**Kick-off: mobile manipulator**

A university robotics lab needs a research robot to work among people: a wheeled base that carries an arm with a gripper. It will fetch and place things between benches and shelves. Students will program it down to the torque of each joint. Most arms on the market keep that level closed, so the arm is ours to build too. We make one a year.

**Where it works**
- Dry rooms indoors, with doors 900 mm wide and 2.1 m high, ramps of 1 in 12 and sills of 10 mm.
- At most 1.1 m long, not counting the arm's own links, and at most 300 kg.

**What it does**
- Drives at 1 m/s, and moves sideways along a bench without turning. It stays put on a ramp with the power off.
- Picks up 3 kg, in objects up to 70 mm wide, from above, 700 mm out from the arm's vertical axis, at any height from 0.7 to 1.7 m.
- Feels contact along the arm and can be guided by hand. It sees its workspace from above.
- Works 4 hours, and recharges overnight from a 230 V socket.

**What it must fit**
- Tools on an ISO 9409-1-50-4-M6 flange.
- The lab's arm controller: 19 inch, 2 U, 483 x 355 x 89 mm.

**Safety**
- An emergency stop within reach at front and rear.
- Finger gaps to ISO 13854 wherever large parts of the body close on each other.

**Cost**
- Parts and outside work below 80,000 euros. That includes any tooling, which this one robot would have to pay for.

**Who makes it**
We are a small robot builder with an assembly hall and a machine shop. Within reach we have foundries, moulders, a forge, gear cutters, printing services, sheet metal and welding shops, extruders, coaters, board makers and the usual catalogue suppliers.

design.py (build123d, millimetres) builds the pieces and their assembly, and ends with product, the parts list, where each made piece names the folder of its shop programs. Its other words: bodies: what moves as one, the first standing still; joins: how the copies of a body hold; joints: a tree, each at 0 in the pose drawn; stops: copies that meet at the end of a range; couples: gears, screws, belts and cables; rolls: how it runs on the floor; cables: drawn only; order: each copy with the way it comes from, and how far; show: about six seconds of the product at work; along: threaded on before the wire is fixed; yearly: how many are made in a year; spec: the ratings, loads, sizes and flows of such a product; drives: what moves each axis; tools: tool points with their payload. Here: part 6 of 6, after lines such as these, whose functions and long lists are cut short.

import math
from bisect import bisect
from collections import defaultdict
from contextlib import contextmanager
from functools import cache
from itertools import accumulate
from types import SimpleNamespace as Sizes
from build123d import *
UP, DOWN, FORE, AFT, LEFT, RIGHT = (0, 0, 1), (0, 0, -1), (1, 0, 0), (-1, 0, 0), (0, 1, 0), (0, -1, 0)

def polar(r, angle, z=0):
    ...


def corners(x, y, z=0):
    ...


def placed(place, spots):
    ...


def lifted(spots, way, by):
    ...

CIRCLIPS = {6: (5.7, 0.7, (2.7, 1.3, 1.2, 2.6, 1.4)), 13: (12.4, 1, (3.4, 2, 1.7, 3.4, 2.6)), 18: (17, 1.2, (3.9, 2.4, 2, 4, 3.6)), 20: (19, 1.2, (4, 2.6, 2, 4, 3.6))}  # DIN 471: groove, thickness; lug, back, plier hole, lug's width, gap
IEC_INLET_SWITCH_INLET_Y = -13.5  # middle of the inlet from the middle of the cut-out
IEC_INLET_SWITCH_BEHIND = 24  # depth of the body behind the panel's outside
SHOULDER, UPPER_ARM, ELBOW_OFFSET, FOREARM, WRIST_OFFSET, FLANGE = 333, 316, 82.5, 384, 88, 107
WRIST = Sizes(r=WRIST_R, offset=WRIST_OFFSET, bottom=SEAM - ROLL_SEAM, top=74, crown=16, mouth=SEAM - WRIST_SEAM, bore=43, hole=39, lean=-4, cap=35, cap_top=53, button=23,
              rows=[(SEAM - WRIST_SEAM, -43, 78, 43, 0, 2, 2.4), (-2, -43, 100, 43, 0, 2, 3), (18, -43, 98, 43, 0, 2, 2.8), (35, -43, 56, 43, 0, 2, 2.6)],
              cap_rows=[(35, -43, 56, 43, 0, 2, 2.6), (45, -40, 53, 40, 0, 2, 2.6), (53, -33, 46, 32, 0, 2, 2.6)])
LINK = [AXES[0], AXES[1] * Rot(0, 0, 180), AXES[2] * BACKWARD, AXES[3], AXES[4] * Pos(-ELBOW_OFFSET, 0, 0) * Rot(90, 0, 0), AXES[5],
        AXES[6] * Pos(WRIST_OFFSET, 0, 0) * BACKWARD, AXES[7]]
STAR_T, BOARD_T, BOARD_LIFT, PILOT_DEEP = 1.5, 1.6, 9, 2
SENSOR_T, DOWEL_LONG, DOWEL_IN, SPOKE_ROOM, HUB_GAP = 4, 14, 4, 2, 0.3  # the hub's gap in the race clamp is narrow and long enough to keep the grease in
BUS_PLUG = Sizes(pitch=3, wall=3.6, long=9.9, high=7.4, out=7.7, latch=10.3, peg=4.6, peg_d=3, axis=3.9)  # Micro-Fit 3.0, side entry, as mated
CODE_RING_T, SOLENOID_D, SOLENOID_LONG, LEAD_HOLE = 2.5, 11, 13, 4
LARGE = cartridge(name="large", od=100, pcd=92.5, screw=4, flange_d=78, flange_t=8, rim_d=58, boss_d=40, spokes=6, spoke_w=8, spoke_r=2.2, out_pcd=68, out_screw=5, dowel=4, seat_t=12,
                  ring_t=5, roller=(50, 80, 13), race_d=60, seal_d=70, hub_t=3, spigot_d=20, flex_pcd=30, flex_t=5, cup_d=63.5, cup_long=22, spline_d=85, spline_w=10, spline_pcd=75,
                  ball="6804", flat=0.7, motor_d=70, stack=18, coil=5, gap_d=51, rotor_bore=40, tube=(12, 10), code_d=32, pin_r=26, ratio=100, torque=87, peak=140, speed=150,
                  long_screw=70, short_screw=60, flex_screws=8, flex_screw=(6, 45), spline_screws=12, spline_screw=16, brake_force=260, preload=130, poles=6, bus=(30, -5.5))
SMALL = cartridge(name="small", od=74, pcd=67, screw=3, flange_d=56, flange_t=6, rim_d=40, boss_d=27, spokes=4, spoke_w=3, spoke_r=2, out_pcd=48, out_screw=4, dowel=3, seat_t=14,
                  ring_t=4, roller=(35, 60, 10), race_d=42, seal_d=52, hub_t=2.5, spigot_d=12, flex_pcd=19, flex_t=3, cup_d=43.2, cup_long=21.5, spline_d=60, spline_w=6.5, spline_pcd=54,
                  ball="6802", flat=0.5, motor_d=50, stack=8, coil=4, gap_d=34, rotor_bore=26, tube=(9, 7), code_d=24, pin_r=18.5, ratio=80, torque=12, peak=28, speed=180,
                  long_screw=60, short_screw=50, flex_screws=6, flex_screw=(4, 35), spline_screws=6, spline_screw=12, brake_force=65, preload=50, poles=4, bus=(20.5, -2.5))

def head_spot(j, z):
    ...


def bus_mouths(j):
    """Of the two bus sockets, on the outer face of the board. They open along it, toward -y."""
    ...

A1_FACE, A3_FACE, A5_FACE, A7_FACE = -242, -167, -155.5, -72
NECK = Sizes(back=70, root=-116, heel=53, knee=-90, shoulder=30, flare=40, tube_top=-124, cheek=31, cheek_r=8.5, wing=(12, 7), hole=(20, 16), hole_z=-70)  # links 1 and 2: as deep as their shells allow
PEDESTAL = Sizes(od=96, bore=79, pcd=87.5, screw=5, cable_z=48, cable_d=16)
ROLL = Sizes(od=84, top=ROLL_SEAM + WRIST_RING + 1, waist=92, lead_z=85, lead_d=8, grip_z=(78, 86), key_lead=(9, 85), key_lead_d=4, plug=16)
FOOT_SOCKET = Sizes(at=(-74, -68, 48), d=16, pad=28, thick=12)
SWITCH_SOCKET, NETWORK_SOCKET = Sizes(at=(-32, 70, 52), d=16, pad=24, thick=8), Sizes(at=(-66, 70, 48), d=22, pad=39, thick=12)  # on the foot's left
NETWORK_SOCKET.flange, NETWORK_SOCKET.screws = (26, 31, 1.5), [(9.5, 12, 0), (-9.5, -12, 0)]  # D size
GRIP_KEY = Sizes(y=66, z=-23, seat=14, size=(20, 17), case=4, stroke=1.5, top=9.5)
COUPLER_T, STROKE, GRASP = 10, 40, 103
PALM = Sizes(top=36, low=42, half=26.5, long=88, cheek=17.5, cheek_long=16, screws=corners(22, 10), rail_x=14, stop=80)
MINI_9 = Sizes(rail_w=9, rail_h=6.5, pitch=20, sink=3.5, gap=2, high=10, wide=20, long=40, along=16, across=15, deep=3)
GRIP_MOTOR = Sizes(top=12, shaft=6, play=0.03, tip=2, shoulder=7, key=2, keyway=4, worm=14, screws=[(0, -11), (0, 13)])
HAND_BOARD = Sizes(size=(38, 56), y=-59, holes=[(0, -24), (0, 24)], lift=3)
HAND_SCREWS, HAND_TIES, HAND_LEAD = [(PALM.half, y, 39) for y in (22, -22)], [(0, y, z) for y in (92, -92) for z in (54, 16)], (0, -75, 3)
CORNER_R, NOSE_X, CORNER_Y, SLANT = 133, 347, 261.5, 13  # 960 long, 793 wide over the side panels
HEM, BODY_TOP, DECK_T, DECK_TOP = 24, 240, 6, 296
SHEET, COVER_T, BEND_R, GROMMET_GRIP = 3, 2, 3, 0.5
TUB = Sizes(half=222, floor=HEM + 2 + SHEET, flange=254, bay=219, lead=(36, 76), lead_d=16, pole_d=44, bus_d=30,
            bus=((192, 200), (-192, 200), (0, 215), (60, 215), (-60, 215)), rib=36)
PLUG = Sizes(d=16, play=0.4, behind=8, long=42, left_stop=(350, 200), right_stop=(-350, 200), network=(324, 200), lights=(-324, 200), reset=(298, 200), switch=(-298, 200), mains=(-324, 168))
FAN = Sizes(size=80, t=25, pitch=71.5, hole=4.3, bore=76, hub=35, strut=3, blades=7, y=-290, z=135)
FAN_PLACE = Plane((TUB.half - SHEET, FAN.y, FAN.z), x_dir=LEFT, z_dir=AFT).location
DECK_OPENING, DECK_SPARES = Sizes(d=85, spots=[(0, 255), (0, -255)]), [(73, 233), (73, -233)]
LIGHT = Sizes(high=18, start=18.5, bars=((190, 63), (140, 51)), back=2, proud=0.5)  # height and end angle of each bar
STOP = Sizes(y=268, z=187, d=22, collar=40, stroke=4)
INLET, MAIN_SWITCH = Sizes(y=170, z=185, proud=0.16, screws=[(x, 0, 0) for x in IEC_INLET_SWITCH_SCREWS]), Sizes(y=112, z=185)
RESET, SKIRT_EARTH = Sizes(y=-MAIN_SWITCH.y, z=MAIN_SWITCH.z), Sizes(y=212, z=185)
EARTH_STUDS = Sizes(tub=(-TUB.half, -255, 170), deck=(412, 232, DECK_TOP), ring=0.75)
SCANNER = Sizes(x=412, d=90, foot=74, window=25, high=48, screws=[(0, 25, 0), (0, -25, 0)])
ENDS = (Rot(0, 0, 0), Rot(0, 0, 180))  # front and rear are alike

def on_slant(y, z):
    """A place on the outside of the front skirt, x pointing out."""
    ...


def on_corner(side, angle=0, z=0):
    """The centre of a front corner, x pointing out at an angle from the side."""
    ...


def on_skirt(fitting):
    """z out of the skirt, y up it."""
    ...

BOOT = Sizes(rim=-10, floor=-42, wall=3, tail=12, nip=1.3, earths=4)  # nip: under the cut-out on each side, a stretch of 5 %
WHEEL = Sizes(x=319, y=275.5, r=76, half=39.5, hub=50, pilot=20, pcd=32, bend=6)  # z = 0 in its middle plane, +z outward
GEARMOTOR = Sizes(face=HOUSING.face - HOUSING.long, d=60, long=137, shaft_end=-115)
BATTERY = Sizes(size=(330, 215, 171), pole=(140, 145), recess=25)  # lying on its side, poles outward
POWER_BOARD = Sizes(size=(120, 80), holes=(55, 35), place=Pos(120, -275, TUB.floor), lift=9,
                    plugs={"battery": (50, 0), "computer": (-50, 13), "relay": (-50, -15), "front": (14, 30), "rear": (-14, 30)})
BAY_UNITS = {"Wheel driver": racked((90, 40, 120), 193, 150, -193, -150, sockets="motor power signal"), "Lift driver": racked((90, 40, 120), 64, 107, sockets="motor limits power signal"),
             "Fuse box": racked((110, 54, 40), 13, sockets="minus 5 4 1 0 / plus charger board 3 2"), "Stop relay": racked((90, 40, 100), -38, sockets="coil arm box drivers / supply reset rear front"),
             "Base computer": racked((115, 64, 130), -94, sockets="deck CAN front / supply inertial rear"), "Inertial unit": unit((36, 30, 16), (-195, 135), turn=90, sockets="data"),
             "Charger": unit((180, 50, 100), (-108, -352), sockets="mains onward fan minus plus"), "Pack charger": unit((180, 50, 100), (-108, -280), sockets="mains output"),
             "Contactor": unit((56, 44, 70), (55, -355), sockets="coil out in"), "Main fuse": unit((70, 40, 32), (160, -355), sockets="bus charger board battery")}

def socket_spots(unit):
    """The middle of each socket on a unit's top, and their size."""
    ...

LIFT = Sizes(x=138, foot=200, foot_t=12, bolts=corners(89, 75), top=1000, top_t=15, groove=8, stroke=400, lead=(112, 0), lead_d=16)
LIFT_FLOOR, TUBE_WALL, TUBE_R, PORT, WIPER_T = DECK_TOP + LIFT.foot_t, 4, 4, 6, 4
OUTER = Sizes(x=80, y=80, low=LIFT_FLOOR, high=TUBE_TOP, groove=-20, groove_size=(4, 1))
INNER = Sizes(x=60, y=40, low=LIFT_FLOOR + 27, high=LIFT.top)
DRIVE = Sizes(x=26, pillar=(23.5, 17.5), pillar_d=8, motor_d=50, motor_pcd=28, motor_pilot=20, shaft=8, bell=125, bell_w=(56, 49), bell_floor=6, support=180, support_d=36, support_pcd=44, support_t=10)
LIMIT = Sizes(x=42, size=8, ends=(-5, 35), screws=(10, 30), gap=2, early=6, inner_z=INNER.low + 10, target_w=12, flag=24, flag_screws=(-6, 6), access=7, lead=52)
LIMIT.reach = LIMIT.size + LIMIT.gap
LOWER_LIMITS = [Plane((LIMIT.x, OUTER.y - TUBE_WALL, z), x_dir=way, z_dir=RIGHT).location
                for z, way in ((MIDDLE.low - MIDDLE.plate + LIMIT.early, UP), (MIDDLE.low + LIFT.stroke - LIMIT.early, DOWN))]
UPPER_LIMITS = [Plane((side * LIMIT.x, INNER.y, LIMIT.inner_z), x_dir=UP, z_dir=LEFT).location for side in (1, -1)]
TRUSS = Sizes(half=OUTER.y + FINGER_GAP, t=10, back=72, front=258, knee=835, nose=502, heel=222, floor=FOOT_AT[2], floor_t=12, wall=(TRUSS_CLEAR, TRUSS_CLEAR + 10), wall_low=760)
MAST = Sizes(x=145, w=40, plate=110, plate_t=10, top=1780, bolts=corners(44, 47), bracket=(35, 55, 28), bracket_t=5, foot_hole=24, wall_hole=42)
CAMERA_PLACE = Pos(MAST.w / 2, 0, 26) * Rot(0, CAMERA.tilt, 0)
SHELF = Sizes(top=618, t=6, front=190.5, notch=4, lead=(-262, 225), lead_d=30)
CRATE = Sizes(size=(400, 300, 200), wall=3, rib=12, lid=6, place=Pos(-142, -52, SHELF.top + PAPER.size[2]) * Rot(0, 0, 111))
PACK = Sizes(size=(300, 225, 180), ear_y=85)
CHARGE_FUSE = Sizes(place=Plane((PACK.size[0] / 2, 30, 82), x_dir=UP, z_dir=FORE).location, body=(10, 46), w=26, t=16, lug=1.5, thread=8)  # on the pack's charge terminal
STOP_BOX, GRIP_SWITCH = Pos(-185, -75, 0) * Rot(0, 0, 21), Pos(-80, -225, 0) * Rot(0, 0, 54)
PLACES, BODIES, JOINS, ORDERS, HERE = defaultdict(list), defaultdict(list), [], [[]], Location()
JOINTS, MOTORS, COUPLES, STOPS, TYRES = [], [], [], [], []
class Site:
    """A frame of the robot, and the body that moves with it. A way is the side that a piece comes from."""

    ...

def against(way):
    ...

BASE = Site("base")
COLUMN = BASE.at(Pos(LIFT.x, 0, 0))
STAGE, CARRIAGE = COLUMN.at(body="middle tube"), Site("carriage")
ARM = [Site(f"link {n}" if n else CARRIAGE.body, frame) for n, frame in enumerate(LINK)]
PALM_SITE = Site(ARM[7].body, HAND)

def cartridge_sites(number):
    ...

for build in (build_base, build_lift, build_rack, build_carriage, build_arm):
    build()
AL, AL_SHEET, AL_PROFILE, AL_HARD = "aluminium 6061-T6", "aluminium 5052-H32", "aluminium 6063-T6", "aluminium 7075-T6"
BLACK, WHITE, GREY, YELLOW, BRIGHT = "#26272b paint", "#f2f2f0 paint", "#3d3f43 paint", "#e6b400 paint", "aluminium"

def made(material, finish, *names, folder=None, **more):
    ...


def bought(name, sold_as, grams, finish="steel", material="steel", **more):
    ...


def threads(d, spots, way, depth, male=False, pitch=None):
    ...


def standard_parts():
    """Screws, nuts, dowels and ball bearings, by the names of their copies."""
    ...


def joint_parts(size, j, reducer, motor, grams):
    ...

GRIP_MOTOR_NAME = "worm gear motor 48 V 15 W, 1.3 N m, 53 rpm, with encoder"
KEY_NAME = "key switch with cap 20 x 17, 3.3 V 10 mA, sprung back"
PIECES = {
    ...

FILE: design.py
    **made(AL, BRIGHT, "Wrist frame", "Wrist ring", "Pedestal", "Hand coupler", "Hand frame", "Finger"),
    **made(AL, WHITE, "Foot plate", "Tool flange"), **made("brass C360", "brass", "Pinion", "Rack"), **made("rubber", "black rubber", "Finger pad"),
    **made("PA12", WHITE, "Shoulder rear shell", "Shoulder front shell", "Upper arm rear shell", "Upper arm front shell", "Forearm lower shell", "Forearm upper shell", "Elbow barrel shell", "Elbow back shell",
           "Wrist barrel shell", "Wrist back shell", "Elbow button", "Wrist button", "Foot shell", "Guide grip", "Hand front shell", "Hand rear shell"),
    **made("PA12", GREY, "Elbow cap", "Wrist cap", "Forearm cover"), **made("resin", "#b9a0f0 plastic", "Left status light", "Right status light"),
    **joint_parts("Large", LARGE, "strain wave reducer, size 25 high-torque set, 100:1, 87 N m, bored to order", "frameless motor 70 x 18, 48 V, 1.25 N m, 0.17 N m/A", (210, 84, 126, 270, 70, 270)),
    **joint_parts("Small", SMALL, "strain wave reducer, size 17 set, 80:1, 22 N m, bored to order", "frameless motor 50 x 8, 48 V, 0.25 N m, 0.17 N m/A", (75, 30, 45, 65, 22, 130)),
    **bought("Brake solenoid", "pull solenoid 11 x 13, 48 V 1.5 W, with sprung locking pin", 8), **bought("Brake pin", "pull solenoid 11 x 13, 48 V 1.5 W, with sprung locking pin", 0.6),
    **bought("Status LED", "flexible LED strip 48 V 0.5 W", 0.6, "white plastic", "PET"), **bought("Encoder head", "two-track magnetic encoder head 3.3 V", 2, "black plastic", "PA6"), **bought("Keypad", "membrane keypad, four keys on two leads, coded by 1k, 3k3, 10k and 33k", 6, "#9a9ca0 plastic", "PET"),
    **bought("Foot socket", "circular connector M16, 48 V 12 A and data, with plug", 45, threads=threads(FOOT_SOCKET.d, [(0, 0, 0)], DOWN, FOOT_SOCKET.thick + 6, True, 1.5)),
    **bought("Socket nut", "lock nut M16 x 1.5", 3, "brass", "brass", threads=threads(FOOT_SOCKET.d, [(0, 0, 0)], UP, 3, pitch=1.5)),
    **bought("Switch socket", "circular socket M12, 24 V 2 A, for a 16 mm hole", 14, threads=threads(SWITCH_SOCKET.d, [(0, 0, 0)], DOWN, SWITCH_SOCKET.thick + 6, True, 1.5)),
    **bought("Network socket", "network socket RJ45 with a D size flange", 12, "black plastic", "PA6"),
    **bought("Hand socket", "circular connector M8, four poles, 48 V 4 A, with plug", 9),
    **bought("Grip switch", KEY_NAME, 2, "black plastic", "PA6"), **bought("Grip key", KEY_NAME, 1, "#3d3f43 plastic", "PC"),
    **bought("Grip motor", GRIP_MOTOR_NAME, 150, threads=threads(3, [(x, y, PALM.top) for x, y in GRIP_MOTOR.screws], DOWN, 6)), **bought("Grip motor shaft", GRIP_MOTOR_NAME, 9),
    **bought("Finger rail", "miniature profile rail 9 x 80 with one long carriage", 30),
    **bought("Finger carriage", "miniature profile rail 9 x 80 with one long carriage", 26, threads=threads(3, corners(MINI_9.along / 2, MINI_9.across / 2, MINI_9.high), DOWN, MINI_9.deep)),
    # small parts
    **{name: entry for d, (groove, t, _) in CIRCLIPS.items() for name, entry in bought(f"Circlip {d}", f"shaft circlip DIN 471 {d} x {t}, groove {groove} x {t + 0.1:.1f}", {6: 0.1, 13: 0.5, 18: 1.1, 20: 1.3}[d], "blackened spring steel", "spring steel").items()},
    **{name: entry for long in (BOARD_LIFT, HAND_BOARD.lift) for name, entry in bought(f"Spacer {long}", f"spacer 3.2 x 5 x {long}", 0.3, BRIGHT, "aluminium").items()},
    **{name: entry for d in (SMALL.spigot_d, TUB.lead_d, LARGE.spigot_d, TUB.bus_d, TUB.pole_d, DECK_OPENING.d) for name, entry in bought(f"Grommet {d}", f"push-in cable grommet for a {d} mm hole", d / 16, "black rubber", "rubber EPDM").items()},
    **standard_parts()}


# ================================================================ CABLES
CABLES, EARTH_LEAD, PLUS_LEAD = [], "#7fa81e rubber", "#b02020 rubber"


def cable(d, *legs, finish="black rubber"):
    """Legs are a site and its spots; a spot may be (spot, direction), else the cable flows on through it."""
    stations = [(site, *(spot if len(spot) == 2 else (spot, None))) for site, *spots in legs for spot in spots]
    points = [Vector(site.point(*spot)) for site, spot, _ in stations]
    runs = [(b - a).normalized() for a, b in zip(points, points[1:])]
    flow = [(a + b).normalized() for a, b in zip(runs[:1] + runs, runs + runs[-1:])]
    CABLES.append({"d": d, "finish": finish, "through": [[site.body, site.point(*spot), site.way(way) if way else [round(v, 3) for v in ahead]] for (site, spot, way), ahead in zip(stations, flow)]})


def backward(*legs):
    return [(site, *[(spot[0], against(spot[1])) if len(spot) == 2 else spot for spot in spots[::-1]]) for site, *spots in legs[::-1]]


def socket_of(name, socket, copy=0):
    """The floor of a socket on a unit in the base."""
    bay_unit = BAY_UNITS[name]
    return lifted(placed(bay_unit.places[copy], [socket_spots(bay_unit)[0][socket]]), UP, 2)[0]


def out_of(*socket):
    return socket_of(*socket), UP


def into(*socket):
    return socket_of(*socket), DOWN


def board_plug(name):
    return placed(POWER_BOARD.place, [(*POWER_BOARD.plugs[name], POWER_BOARD.lift + BOARD_T)])[0]


def over_batteries(x, z, way=LEFT):
    """Through both bay walls."""
    return [((x, side * way[1] * (TUB.bay + 9), z), way) for side in (-1, 1)]


def across_tub(end, spot):
    """The two ends at a plug in the tub's end wall, each heading away from it: in the bay, and outside."""
    return ((end * (TUB.half - PLUG.behind), *spot), (-end, 0, 0)), ((end * (TUB.half + PLUG.long), *spot), (end, 0, 0))


def arch(d, start, end, high, **more):
    """From socket to socket in one bow."""
    a, b = Vector(socket_of(*start)), Vector(socket_of(*end))
    cable(d, (BASE, out_of(*start), (((a.X + b.X) / 2, (a.Y + b.Y) / 2, high), tuple(Vector(b.X - a.X, b.Y - a.Y).normalized())), into(*end)), **more)


DRIVERS = [("Wheel driver", k) for k in range(4)] + [("Lift driver", k) for k in range(2)]


def wire_supply():
    """Seen from its poles, each battery has plus on the right: the left one's plus is at the rear, the right one's at the front."""
    (x, z), y = BATTERY.pole, BATTERY.size[1] - BATTERY.recess + 10
    z += TUB.floor
    (left_minus, left_plus), (right_plus, right_minus) = ((x, y), (-x, y)), ((x, -y), (-x, -y))
    cable(8, (BASE, ((*left_plus, z + 8), UP), ((-x, y - 36, 218), RIGHT), ((-x, 36 - y, 218), RIGHT), ((*right_minus, z + 8), DOWN)))  # the two batteries in series
    cable(8, (BASE, ((*right_plus, z), RIGHT), ((x, -240, z), RIGHT), (172, -325, 145), into("Main fuse", "battery")), finish=PLUS_LEAD)
    cable(8, (BASE, ((*left_minus, z), LEFT), ((x - 28, 243, z - 4), AFT), (50, 243, 150), into("Fuse box", "minus")))
    arch(8, ("Main fuse", "bus"), ("Contactor", "in"), 135, finish=PLUS_LEAD)
    cable(8, (BASE, out_of("Contactor", "out"), (50, -325, 185), *over_batteries(0, 215), (1, 268, 185), into("Fuse box", "plus")), finish=PLUS_LEAD)
    for k, (name, copy) in enumerate(DRIVERS):  # each from its own fuse and the minus bar
        start, end = socket_of("Fuse box", str(k)), socket_of(name, "power", copy)
        top, toward = 182 + abs(end[0] - start[0]) / 6, math.copysign(1, end[0] - start[0])
        cable(8, (BASE, (start, UP), ((start[0], start[1], 160 + (top - 190)), UP), (((start[0] + end[0]) / 2, (start[1] + end[1]) / 2, top), (toward, 0, 0)), (end, DOWN)))
    for copy, (end, side) in enumerate(((1, 1), (1, -1), (-1, 1), (-1, -1))):  # motor, encoder and brake
        hole, z = side * TUB.lead[0], 200 - 5 * side
        cable(6, (BASE, out_of("Wheel driver", "motor", copy), ((end * 192, TUB.bay + 12, z), RIGHT), ((end * 192, TUB.bay - 12, z), RIGHT), ((end * 176, 110, z - 35), (0, -0.8, -0.6)), ((end * 176, 64, z - 70), (0, -0.8, -0.6)),
                  ((end * 182, hole + 4, 100), (0, -0.3, -0.95)), ((end * 212, hole, TUB.lead[1]), (end, 0, 0))),
              (Site("front axle" if end > 0 else "base"), ((end * 240, hole, TUB.lead[1]), (end, 0, 0)), ((end * (WHEEL.x - GEARMOTOR.d / 2), hole, TUB.lead[1]), (end, 0, 0))))
    rear = BASE.at(ENDS[1])
    switch, inlet, earth = (rear.at(on_skirt(fitting)) for fitting in (MAIN_SWITCH, INLET, SKIRT_EARTH))
    for start, off in ((socket_of("Main fuse", "board"), -2), (board_plug("battery"), 2)):  # from the 15 A fuse to the main switch, and back to the power board
        y, z = PLUG.switch
        inside, outside = across_tub(-1, (y + off, z))
        cable(3.5, (BASE, inside, (105, y + off - 6, z - 4), (start, DOWN)), finish=PLUS_LEAD)
        cable(3.5, (BASE, outside, (-320, -215 + off, 205)), (switch, (off, 0, -62), ((off, 0, -32), UP)), finish=PLUS_LEAD)
    cable(3.5, (BASE, (lifted([board_plug("battery")], LEFT, 3)[0], UP), (110, -262, 190), *over_batteries(64, 219), (30, 285, 205), ((0, 315, 150), DOWN), into("Fuse box", "board")))  # the board's return
    arch(4, ("Charger", "plus"), ("Main fuse", "charger"), 165, finish=PLUS_LEAD)
    cable(4, (BASE, out_of("Charger", "minus"), (-70, -315, 195), *over_batteries(-64, 220), (-30, 275, 205), ((0, 295, 150), DOWN), into("Fuse box", "charger")))  # the charger's return
    inside, outside = across_tub(-1, PLUG.mains)
    cable(6, (BASE, outside, (-315, -285, 185), (-345, -190, 185)), (inlet, ((0, 0, BOOT.floor - BOOT.tail), UP), ((0, 0, -IEC_INLET_SWITCH_BEHIND), UP)))
    cable(6, (BASE, inside, into("Charger", "mains")))
    arch(6, ("Charger", "onward"), ("Pack charger", "mains"), 170)
    cable(3, (BASE, out_of("Charger", "fan"), (-60, -322, 172), (120, -300, 186), (180, FAN.y, 196), (placed(FAN_PLACE, [(0, -FAN.size / 2, FAN.t - 3)])[0], DOWN)))
    for side, way in ((-1, (earth, (-4, -34, -18), ((0, -17, -COVER_T - 2.15), LEFT))), (1, (BASE, (-345, -205, 196), (-262, -205, 178), (lifted([EARTH_STUDS.tub], (-2.15, 17, 0), 1)[0], RIGHT)))):  # skirt and tub, each straight from the inlet
        cable(3, (inlet, ((0, IEC_INLET_SWITCH_INLET_Y + 2, -IEC_INLET_SWITCH_BEHIND - 4), DOWN), *[((x, side * BOOT.earths, BOOT.floor + 6), FORE) for x in (10, 18)]), way, finish=EARTH_LEAD)

def wire_controls():
    cable(5, (BASE, (board_plug("computer"), UP), (20, -262, 160), *over_batteries(-56, 212), (-85, 256, 200), into("Base computer", "supply")))
    cable(3, (BASE, (board_plug("relay"), UP), (10, -275, 170), *over_batteries(-64, 211), (-52, 262, 195), into("Stop relay", "supply")))
    cable(4, (BASE, out_of("Contactor", "coil"), (0, -315, 185), *over_batteries(-56, 220), (-36, 262, 200), into("Stop relay", "coil")))  # coil and mirror contact
    cable(3, (BASE, out_of("Base computer", "inertial"), (-150, 272, 215), ((-185, TUB.bay + 12, 200), RIGHT), ((-185, TUB.bay - 12, 200), RIGHT), (-195, 145, 150), into("Inertial unit", "data")))
    row = sorted(((name, "signal", copy) for name, copy in DRIVERS), key=lambda socket: socket_of(*socket))  # CAN and safe torque off, from driver to driver
    for start, end in [*zip(row, row[1:]), (("Base computer", "CAN"), row[1]), (("Stop relay", "drivers"), row[2])]:
        arch(4, start, end, 185)
    cable(4, (BASE, across_tub(1, PLUG.right_stop)[0], (across_tub(-1, PLUG.right_stop)[0][0], AFT)))  # the stop loop, from the front skirt to the rear one
    for name, end, frame in zip(("front", "rear"), (1, -1), ENDS):
        site, far = BASE.at(frame), lambda x, y, z: (end * x, y, z)
        stops = {side: [placed(on_slant(side * end * STOP.y, STOP.z), [spot])[0] for spot in ((-40, 0, 0), (-58, 0, 4))] for side in (1, -1)}
        left, right, lights, network = (across_tub(end, spot) for spot in (PLUG.left_stop, PLUG.right_stop, PLUG.lights, PLUG.network))
        # the stop loop has cables of its own, with two cores for each channel
        cable(4, (BASE, left[0], far(170, 358, 222), (-38 + end * 90, 362, 222), (-38 + end * 30, 360, 205), into("Stop relay", name)))
        for side, plug in ((1, left), (-1, right)):
            cable(4, (BASE, plug[1], far(300, side * 310, 200)), (site, *stops[side][::-1]))
        cable(4, (site, *stops[1], (345, end * 190, 210), (396, end * 90, 214), (396, -end * 90, 214), (345, -end * 190, 210), *stops[-1][::-1]))
        # lights: to the right corner, and on to the left one
        strips = {side: [placed(on_corner(side * end, LIGHT.start + 4, high), [(CORNER_R - COVER_T - LIGHT.back - 2, 0, 0)])[0] for high, _ in LIGHT.bars] for side in (1, -1)}
        cable(4, (BASE, lights[0], (60 + end * 85, -318, 208), (board_plug(name), DOWN)))
        cable(3, (BASE, lights[1], far(300, -340, 194)), (site, strips[-1][0]))
        cable(3, (site, strips[-1][0], (320, -end * 320, 218), (350, -end * 190, 224), (404, -end * 90, 222), (404, end * 90, 222), (350, end * 190, 224), (320, end * 320, 218), strips[1][0]))
        for upper, lower in strips.values():
            cable(3, (site, upper, (upper[0] - 5, 0.96 * upper[1], (upper[2] + lower[2]) / 2), lower))
        # the scanner's supply comes from the power board, its network lead goes to the base computer
        cable(4, (BASE, network[0], far(175, 336, 214), ((-94 + end * 60, 346, 224), (-end, 0, 0)), (-94 + end * 25, 348, 210), into("Base computer", name)))
        for side, plug in ((-1, lights), (1, network)):
            cable(4, (BASE, plug[1], far(305, side * 255, 218), far(385, side * 130, 206), far(SCANNER.x, side * 26, 212), (far(SCANNER.x, side * 2.5, BODY_TOP - 8), UP), (far(SCANNER.x, side * 2.5, BODY_TOP), UP)))
    inside, outside = across_tub(-1, PLUG.reset)
    cable(3, (BASE, inside, (-170, 312, 222), (-80, 325, 220), into("Stop relay", "reset")))
    cable(3, (BASE, outside, (-320, 215, 200)), (BASE.at(ENDS[1] * on_skirt(RESET)), (0, 0, -62), ((0, 0, -32), UP)))


def coil(centre, r, rise, count, start):
    """Loose turns on the deck, eight spots to a turn."""
    return [(centre[0] + x, centre[1] + y, DECK_TOP + rise + k) for k in range(count) for x, y, _ in [polar(r - k / 2, start + 45 * k)]]


def wire_lift():
    low, top = LIFT.lead, LIFT.x + DRIVE.x
    cable(6, (BASE, out_of("Lift driver", "motor"), (58, 268, 198), ((56, 228, 213), RIGHT), ((56, 200, 213), RIGHT), (70, 110, 219), (low[0] - 14, 18, 219), ((*low, BODY_TOP), UP), ((*low, LIFT_FLOOR + 20), UP)))
    tail, wall, floor = ((LIMIT.ends[1], 0, LIMIT.size / 2), FORE), OUTER.y - TUBE_WALL - 2, LIFT_FLOOR + 2.5
    for place, side, x, bow in zip(LOWER_LIMITS, (-1, 1), (22, 30), (((32, wall - 1, 368), AFT), ((30, wall, 640), DOWN))):  # the switches' leads are tied to the tubes' walls
        y = 1.6 * side
        cable(3, (COLUMN.at(place), tail), (COLUMN, bow, ((x, wall, 345), DOWN), ((x, wall, floor + 11), DOWN), ((x, wall - 11, floor), RIGHT), (17 + 2 * side, 36, floor), (15 + 2 * side, 14, floor), ((2, y, floor + 1), AFT)),
              (BASE, ((low[0] + 13, y, floor + 7), AFT), ((low[0] + 4.5, y, LIFT_FLOOR + 1), DOWN), ((low[0] + 4.5, y, BODY_TOP - SHEET), DOWN), (106 + y, 30, 216), (75 + y, 130, 213),
               ((64 + y, 200, 210), LEFT), ((64 + y, 228, 210), LEFT), (64 + y, 280, 196), into("Lift driver", "limits")))
    inner, groove, wall = COLUMN.at(body=CARRIAGE.body), LIFT.top + LIFT.groove / 2, INNER.y - TUBE_WALL - 3
    leads = [(6, "motor", [(CARRIAGE, ((top - 4, -1.5, LIFT.top - 20), UP), ((top - 26, -1.5, groove), AFT), ((TRUSS.back - 8, -1.5, groove), AFT), (36, 14, 975), (40, 110, 880))])]
    for place, side in zip(UPPER_LIMITS, (1, -1)):
        x, z, hole = side * LIMIT.x, groove + 1.7 * side, LIMIT.inner_z + LIMIT.lead
        leads.append((3, "limits", [(inner.at(place), tail), (inner, ((x, INNER.y + 4.5, hole - 11), UP), ((x, INNER.y - 1.5, hole), (0, -0.92, 0.39)), ((x, wall - 1, hole + 11), UP), ((x, wall, hole + 50), UP), ((x, wall, 870), UP),
                                                              (-12 + 3 * side, 29, 945), (-11 + 2 * side, 7, 984), ((-18, 3.3, 999), (-0.7, 0, 0.7)), ((-32, 3.3, z), AFT)), (CARRIAGE, ((TRUSS.back - 8, 3.3, z), AFT), (44 + 2 * side, 22, 975), (46 + 2 * side, 118, 880))]))
    for k, (d, socket, start) in enumerate(leads):  # the upper motor, and its two limit switches
        cable(d, *start, (STAGE.at(Pos(-LIFT.x, 0, 0)), (130, 165 + 6 * k, 760), (235, 185 + 6 * k, 640)), (BASE, (235, 205, 440), *coil((262, 272), 62 - 6 * k, 9, 22, 250), (130, 262, 345), (50, 255 + 6 * k, 350),
              ((24, 255 + 6 * k, 290), DOWN), ((24, 255 + 6 * k, 240), DOWN), (75, 272 + 6 * k, 215), into("Lift driver", socket, 1)))


COILS = (255, -235)


def wire_deck():
    computer, controller, lid = 6, -43, CRATE.place.position.Z + CRATE.size[2] + CRATE.lid
    plug, crate, handle = placed(LINK[0], [lifted([FOOT_SOCKET.at], RIGHT, 32)[0]])[0], BASE.at(CRATE.place), BASE.at(Pos(0, 0, lid) * GRIP_SWITCH)
    cable(9, (BASE, ((controller + 12, 201.5, 340.5), FORE), (60, 200, 335), (250, 150, 345), (285, 20, 322), (250, -118, 312), *coil(COILS, 92, 9, 15, 130), (290, -165, 400), (262, -140, 545)),
          (STAGE.at(Pos(-LIFT.x, 0, 0)), (218, -180, 612), (130, -205, 650), (85, -190, 700), (150, -155, 724)), (CARRIAGE, (250, -160, 715), (330, -160, 680), (plug, LEFT)))  # controller to arm
    cable(6, (handle, ((-26, 0, 20), AFT)), (BASE, (-112, -320, 825), (-85, -385, 745), (-53, -412, 640), (-5, -420, 538), (141, -425, 492), (225, -385, 495), (252, -290, 502), (310, -150, 470), (280, -130, 350),
          (200, -128, 322), (40, -120, 335), ((controller, -90, 372), AFT)))  # enabling switch
    down = lambda x, y: [((x, y, 290), DOWN), ((x, y, 238), DOWN)]
    shelf = lambda off: [((SHELF.lead[0], SHELF.lead[1] + off, z), DOWN) for z in (SHELF.top + 20, SHELF.top - 20)]
    cable(5, (BASE.at(Pos(0, 0, lid) * STOP_BOX), ((0, 40, 12), LEFT)), (BASE, (-235, 80, 845), (-275, 195, 800), *shelf(5), (-200, 275, 480), (-50, 284, 420), *down(-8, 282), (-24, 315, 180), into("Stop relay", "box")))  # stop box
    for off in (-6, 6):  # battery pack to inverter, plus and minus
        cable(8, (crate, ((PACK.size[0] / 2, off, 154), FORE), ((215, off, 154), FORE)),
              (BASE, (-190 - off, 240, 700), (0, 300 - off, 640), (190, 290 - off, 630), (250, 280 - off, 560), (330, 285 - off, 400), (385 - off, 250, 335), ((387 - off, 155, 338), RIGHT)))
    fuse = crate.at(Pos(0, 0, CRATE.wall) * CHARGE_FUSE.place)
    cable(6, (fuse, ((CHARGE_FUSE.body[1], 0, CHARGE_FUSE.t / 2), FORE)), (crate, ((182, 30, 154), FORE), ((215, 30, 154), FORE)), (BASE, *shelf(-5), (-200, 240, 480), (-50, 246, 420), *down(-8, 246),
          *[((-8, side * (TUB.bay - 4 * side), 213), RIGHT) for side in (1, -1)], (-40, -268, 190), into("Pack charger", "output")))  # from the pack's 20 A fuse to its charger
    cable(7, (BASE, ((375, 155, 340), LEFT), (385, 270, 345), (330, 290, 400), (230, 262, 330), (150, 215, 415), (110, 205, 320), (20, 160, 312), ((controller, 150, 330), AFT)))  # inverter to controller
    cable(7, (BASE, ((400, 155, 340), LEFT), (410, 235, 365), (380, 180, 405), (345, 30, 392), (280, -70, 335), (305, -140, 305), (390, -215, 303), (462, -150, 304), (470, -40, 345), (425, 0, 392), (340, -20, 390),
              (270, -140, 345), (180, -215, 330), (70, -225, 345), ((computer, -230, 350), AFT)))  # inverter to computer
    cable(5, (BASE, ((computer, -315, 420), FORE), (80, -290, 377), *coil(COILS, 72, 16, 14, 170), (275, -125, 337), (262, 60, 332), (220, 190, 366), (80, 245, 352), *down(4, 240), (-40, 256, 200),
              into("Base computer", "deck")), finish="white rubber")  # computer to base computer
    cable(5, (BASE, ((controller, 262, 360), FORE), *down(-22, 266), (-28, 296, 180), into("Stop relay", "arm")))  # stop relay to arm controller, and the enabling signal back
    cable(4, (BASE, ((computer, -200, 452), FORE), (45, -170, 410), (10, -110, 375), ((controller, -60, 350), AFT)))  # computer to arm controller
    cable(3, (BASE, ((412, 156, 335), LEFT), (408, 205, 328), (372, 222, 310), (lifted([EARTH_STUDS.deck], (-17, 0, 2), 1)[0], FORE)), finish=EARTH_LEAD)
    cable(5, (BASE, ((computer, -300, 480), FORE), (70, -270, 440), (50, -150, 400), (-60, -100, 400), (-280, -150, 410), (-330, -280, 420), ((-330, -335, 440), RIGHT)))  # computer to network switch
    head = CARRIAGE.at(Pos(MAST.x, 0, MAST.top) * CAMERA_PLACE)
    cable(4, (head, ((0, -45, 0), AFT)), (CARRIAGE, (115, -45, 1760), (95, -40, 1500), (70, -75, 1150), (58, -118, 1000), (70, -125, 850)), (STAGE.at(Pos(-LIFT.x, 0, 0)), (150, -140, 690), (208, -135, 600)),
          (BASE, (205, -160, 440), *coil(COILS, 58, 22, 17, 160), (150, -250, 380), (90, -280, 450), ((computer, -310, 510), AFT)))  # camera
    cable(5, (CARRIAGE, ((TRUSS.wall[1], -60, 790), FORE), (300, -62, 765), (380, -72, 748), (470, -62, 748), (502, 10, 770), (470, 130, 860)), (ARM[2], (-75, 105, 40), (-62, 70, -110)),
          (ARM[3], (20, 64, -118), (-45, 48, -112), (-64, -10, -112)), (ARM[2], (78, -30, -150), (90, -20, -60)), (CARRIAGE, (300, 20, 900), ((TRUSS.wall[1], 30, 860), AFT)))  # spare lead for a tool, slung round the upper arm


def bus_plug(j, side):
    """Where the lead leaves the plug in one of the board's two sockets."""
    x, y, z = bus_mouths(j)[side < 0]
    return x, y - BUS_PLUG.out, z - BUS_PLUG.axis


def through_joint(number, d, side):
    """From the output face through the hollow shaft, then low over the board and round into a plug."""
    (j, case, out), bend = cartridge_sites(number), 3 * d
    (x, _, z), high = bus_plug(j, side), j.z_board - bend
    return (out, ((0, 0, 2), DOWN)), (case, ((0, 0, j.z_board), DOWN), ((0, -bend, high), RIGHT), ((x / 2, -bend - abs(x) / 2, (high + z) / 2), (side * 0.96, 0, 0.28)), (bus_plug(j, side), LEFT))


def from_board(number, side):
    j, case, _ = cartridge_sites(number)
    return case, (bus_plug(j, side), RIGHT)


def wire_arm():
    thick, thin, foot, (x, y, z) = 5, 3.5, ARM[0], FOOT_SOCKET.at
    inlet = (x, y + FOOT_SOCKET.thick + 6, z)
    cable(thick, (foot, (inlet, LEFT), (x - 2, -22, z), ((-52, 0, PEDESTAL.cable_z), FORE), ((-24, 0, PEDESTAL.cable_z), FORE), ((0, 0, 72), UP)), *through_joint(1, thick, -1))
    neck = [((0, y, NECK.hole_z), LEFT) for y in (34, NECK.back - 2)]
    cable(thick, from_board(1, 1), (ARM[1], (-21, -30, -106), (-2, -20, -91), (-3, 12, -77), *neck, (6, 88, -58), (21, 94, -37)), *backward(from_board(2, 1)))
    cable(thick, *backward(*through_joint(2, thick, -1)), (ARM[2], ((0, 64, 0), LEFT), ((0, 90, -28), DOWN), ((0, 89, -50), DOWN)), *backward((ARM[2], *neck)), (ARM[2], (0, 10, -90), ((0, 0, -126), DOWN)), *through_joint(3, thick, 1))
    cable(thick, from_board(3, -1), (ARM[3], (33, 33, -36), (48, 55, -32), (61, 74, -19), (72, 71, -6), ((ELBOW_OFFSET, 50, 0), RIGHT)), *through_joint(4, thick, 1))
    cable(thin, from_board(4, -1), (ARM[4], (53, 88, -29), (54, 80, -35), (51, 60, -32), (42, 51, -34), (32, 44, -39), (24, 25, -50)), *backward(from_board(5, -1)))
    cable(thin, *backward(*through_joint(5, thin, 1)), (ARM[5], ((0, 0, -212), UP), (10, 8, -190), (22, 21, -176), (23, 40, -154), (22.5, 62, -134), ((21.5, 72, -100), UP), ((21.5, 74, -66), UP),
          (19, 83.5, -48), (10, 88, -30), (2, 88, -12), ((0, 72, 0), RIGHT)), *through_joint(6, thin, -1))
    cable(thin, from_board(6, 1), (ARM[6], (62, 41, 22), (40, 29, 26), (23, 24, 28)), *backward(from_board(7, -1)))
    lead = ROLL.lead_z - FLANGE
    cable(thin, *backward(*through_joint(7, thin, 1)), (PALM_SITE, ((0, -12, lead), RIGHT), ((0, 12 - ROLL.od / 2, lead), RIGHT)))  # to the hand's socket
    cable(thin, (PALM_SITE, ((0, -ROLL.od / 2 - ROLL.plug, lead), RIGHT), ((*HAND_LEAD[:2], -2), UP), ((*HAND_LEAD[:2], PALM.top - HAND_BOARD.lift - BOARD_T), UP)))  # from its plug
    cable(2.5, (PALM_SITE, ((9, HAND_BOARD.y + 22, PALM.top - HAND_BOARD.lift - BOARD_T), DOWN), ((11, -26, 21), LEFT), ((11, -15, 21), LEFT)))
    (across, _), keys, board = ROLL.key_lead, GRIP_KEY.y + 5, SMALL.z_board
    cable(1.2, (PALM_SITE, ((-GRIP_KEY.seat, keys, GRIP_KEY.z), FORE), ((GRIP_KEY.seat, keys, GRIP_KEY.z), FORE)))  # from key to key, and on to the keypad's socket
    cable(1.2, (PALM_SITE, ((GRIP_KEY.seat, keys, GRIP_KEY.z), AFT), ((across, keys - 5, lead), RIGHT), ((across, 14, lead), RIGHT), ((2.5, 0, lead - 10), DOWN), ((2.5, 0, -A7_FACE - FLANGE - 4), DOWN)),
          (cartridge_sites(7)[1], ((0, -2.6, board), DOWN), (3, 2, board - 10), (9, 22, board - 13), ((12, 32.5, board), UP), (8, 24, board + 6), ((1, 19.5, board), DOWN)))
    cable(1.2, (ARM[6], ((0, 0, WRIST.top), DOWN), (2, 0, 60)), (cartridge_sites(7)[1], (8, 24, board - 14), ((10, 33, board), UP), (6, 24, board + 6), ((0, 19.5, board), DOWN)))  # keypad
    for s, behind in ((SWITCH_SOCKET, 6), (NETWORK_SOCKET, 8)):  # their cores join those of the foot socket
        cable(2, (foot, (lifted([s.at], RIGHT, s.thick + behind)[0], RIGHT), (s.at[0] / 2 - 44, 28, s.at[2] + 6), (x - 4, -20, z + 8), (inlet, RIGHT)))
    for side, pin, high in ((side, *pole) for side in (1, -1) for pole in ((-5, 38), (5, 42))):  # plus and minus of each status light, each from its own pin
        cable(1.2, (foot, ((*inlet[:2], z + pin), LEFT), (-58, side * 30 - 8, high), polar(53, side * 120, high), polar(52, side * 88, high), polar(PEDESTAL.od / 2 + 1, side * 75, high)))
    for number in range(1, 8):
        j, case, out = cartridge_sites(number)
        aside, head = j.tube[1] / 2 - 0.8, head_spot(j, j.z_end - 4)
        cable(2.4, (case, ((0, -j.lead_r, j.z_stack - j.coil), DOWN), ((0, -j.lead_r, j.z_board), DOWN)))  # motor
        for off in (-0.6, 0.6):  # both leads of the brake
            cable(1.2, (case, ((j.pin_r + off, SOLENOID_D / 2, j.z_end - 2), LEFT), ((j.pin_r - 3 + off, 12, j.z_board), DOWN)))
        cable(1.2, (case, ((head[0] + 5.5, 6, head[2]), LEFT), ((head[0] + 3, 13, j.z_board), DOWN)))  # encoders
        foil = ((0, (j.boss_d + j.rim_d) / 4, SENSOR_T + 0.3), UP)
        cable(1.2, (out, foil, ((0, j.boss_d / 2 - 1, j.boss_t + 3), RIGHT), ((0, aside + 3.6, j.boss_t + 3), RIGHT), ((0, aside, j.boss_t - 0.6), DOWN), ((0, aside, j.z_board - BOARD_T), DOWN)),
              (case, ((0, 14 if j is LARGE else 10, j.z_board - BOARD_T), UP)))  # torque sensor


for wire in (wire_supply, wire_controls, wire_lift, wire_deck, wire_arm):
    wire()

product = {
    "name": "Mobile manipulator", "yearly": 1, "pieces": PIECES, "bodies": dict(BODIES), "joins": JOINS, "joints": JOINTS, "drives": MOTORS, "couples": COUPLES, "stops": STOPS,
    "rolls": {"along": FORE, "wheels": TYRES},  # on its mecanum wheels it also drives sideways and turns on the spot
    "tools": [{"on": "Hand frame-1", "at": PALM_SITE.point(0, 0, GRASP), "payload_kg": 3}],
    # Supply rails
    # 230 V 5 A, for charging only: fused inlet, under a boot, through a plug in the tub's wall to both chargers. Tub and rear skirt each have an earth lead of their own,
    #   straight from the inlet to a screw that does nothing else.
    #   The lead-acid charger feeds the base's batteries through a 20 A fuse and returns to the minus bar; the pack charger feeds the battery pack through a 20 A fuse
    #   on the pack's terminal (2 x 2.5 mm2 each). The first also runs the fan (24 V 0.1 A), whose 30 m3/h carry off the 120 W that both lose with a rise of 10 K.
    # 24 V, 100 Ah: two batteries in series on single 16 mm2 cores. Plus goes to the main fuse, minus to the minus bar of the fuse box.
    # 24 V drive bus, 72 A rated: 100 A fuse, contactor and fuse box on 16 mm2. From there each of the four wheel drivers and two lift drivers (12 A, 30 A peak)
    #   has a 20 A fuse and a cable of 2 x 2.5 mm2 to itself. CAN and safe torque off run from driver to driver in a thin cable.
    #   Each driver has one cable to its motor, encoder and brake; a lift driver also reads the two limit switches of its stage, and homes on the lower.
    # Power board: 15 A fuse and main switch, return to the minus bar, on 2.5 mm2. It gives 24 V for lights and scanners (3 A) and for the stop relay (2 A),
    #   12 V 3 A for the base computer, and 5 V 3 A for the inertial unit. Each scanner has its own network lead to the base computer.
    # Stop loop, 24 V, two channels, in cables that carry nothing else: the four skirt buttons and the stop box in series to the stop relay.
    #   Open, it drops the contactor, takes the torque off all six drivers, so that wheel and lift brakes fall in, and stops the arm controller.
    #   Only the reset button closes it again, and only once the contactor's mirror contact shows it open.
    #   While the arm is guided by hand, its controller passes the enabling switch on to the relay: let go, it stops arm, lift and wheels alike.
    # 24 V, 100 Ah, fused at 80 A: battery pack to the inverter (57 A) on two single 16 mm2 cores; the inverter is earthed to a stud on the deck.
    #   230 V 4 A from there to computer and arm controller.
    #   The computer feeds camera and network switch.
    # 48 V, 12 A peak, with data: arm controller to the foot socket, then from board to board through each hollow shaft, and on to the hand's board.
    #   Each joint's board drives its motor (large 12 A peak, small 3 A) and brake solenoid, and reads its two encoders and its torque sensor; A7's reads the keypad and the grip's keys.
    #   These share one analogue input under 10k to 3.3 V: the keypad's resistors give 0.3, 0.8, 1.65 and 2.5 V; the grip's two keys are in series, and give 0 V when both are pressed.
    #   On a stop the arm controller runs the motors down and then cuts the 48 V. If the power fails at speed, the brake pins drop and the stars slip.
    # A cable in the arm is a sleeve of loose cores that twist in the hollow shafts; each cable, with all its cores, is drawn as one strand
    # The turns on the deck lie loose and pay out as the lift rises; they are drawn fast to the base
    "cables": CABLES, "order": ORDERS[0],
    "show": [{"move": {"roll": 400, "lower lift": 250, "upper lift": 250}, "seconds": 2},
             {"move": {"A1": 35, "A2": 40, "A3": -25, "A4": 35, "A5": 30, "A6": 30, "A7": 60}, "seconds": 1.5},
             {"move": {"grip": -170}, "seconds": 0.7},
             {"move": {"A1": -60, "A2": 10, "A3": 0, "A4": 10, "A5": 0, "A6": 0, "A7": -45, "lower lift": 60, "upper lift": 60, "roll": 100}, "seconds": 2},
             {"move": {"grip": 0}, "seconds": 0.6}],
    "spec": {"grams": 230000, "volts": 24},
}
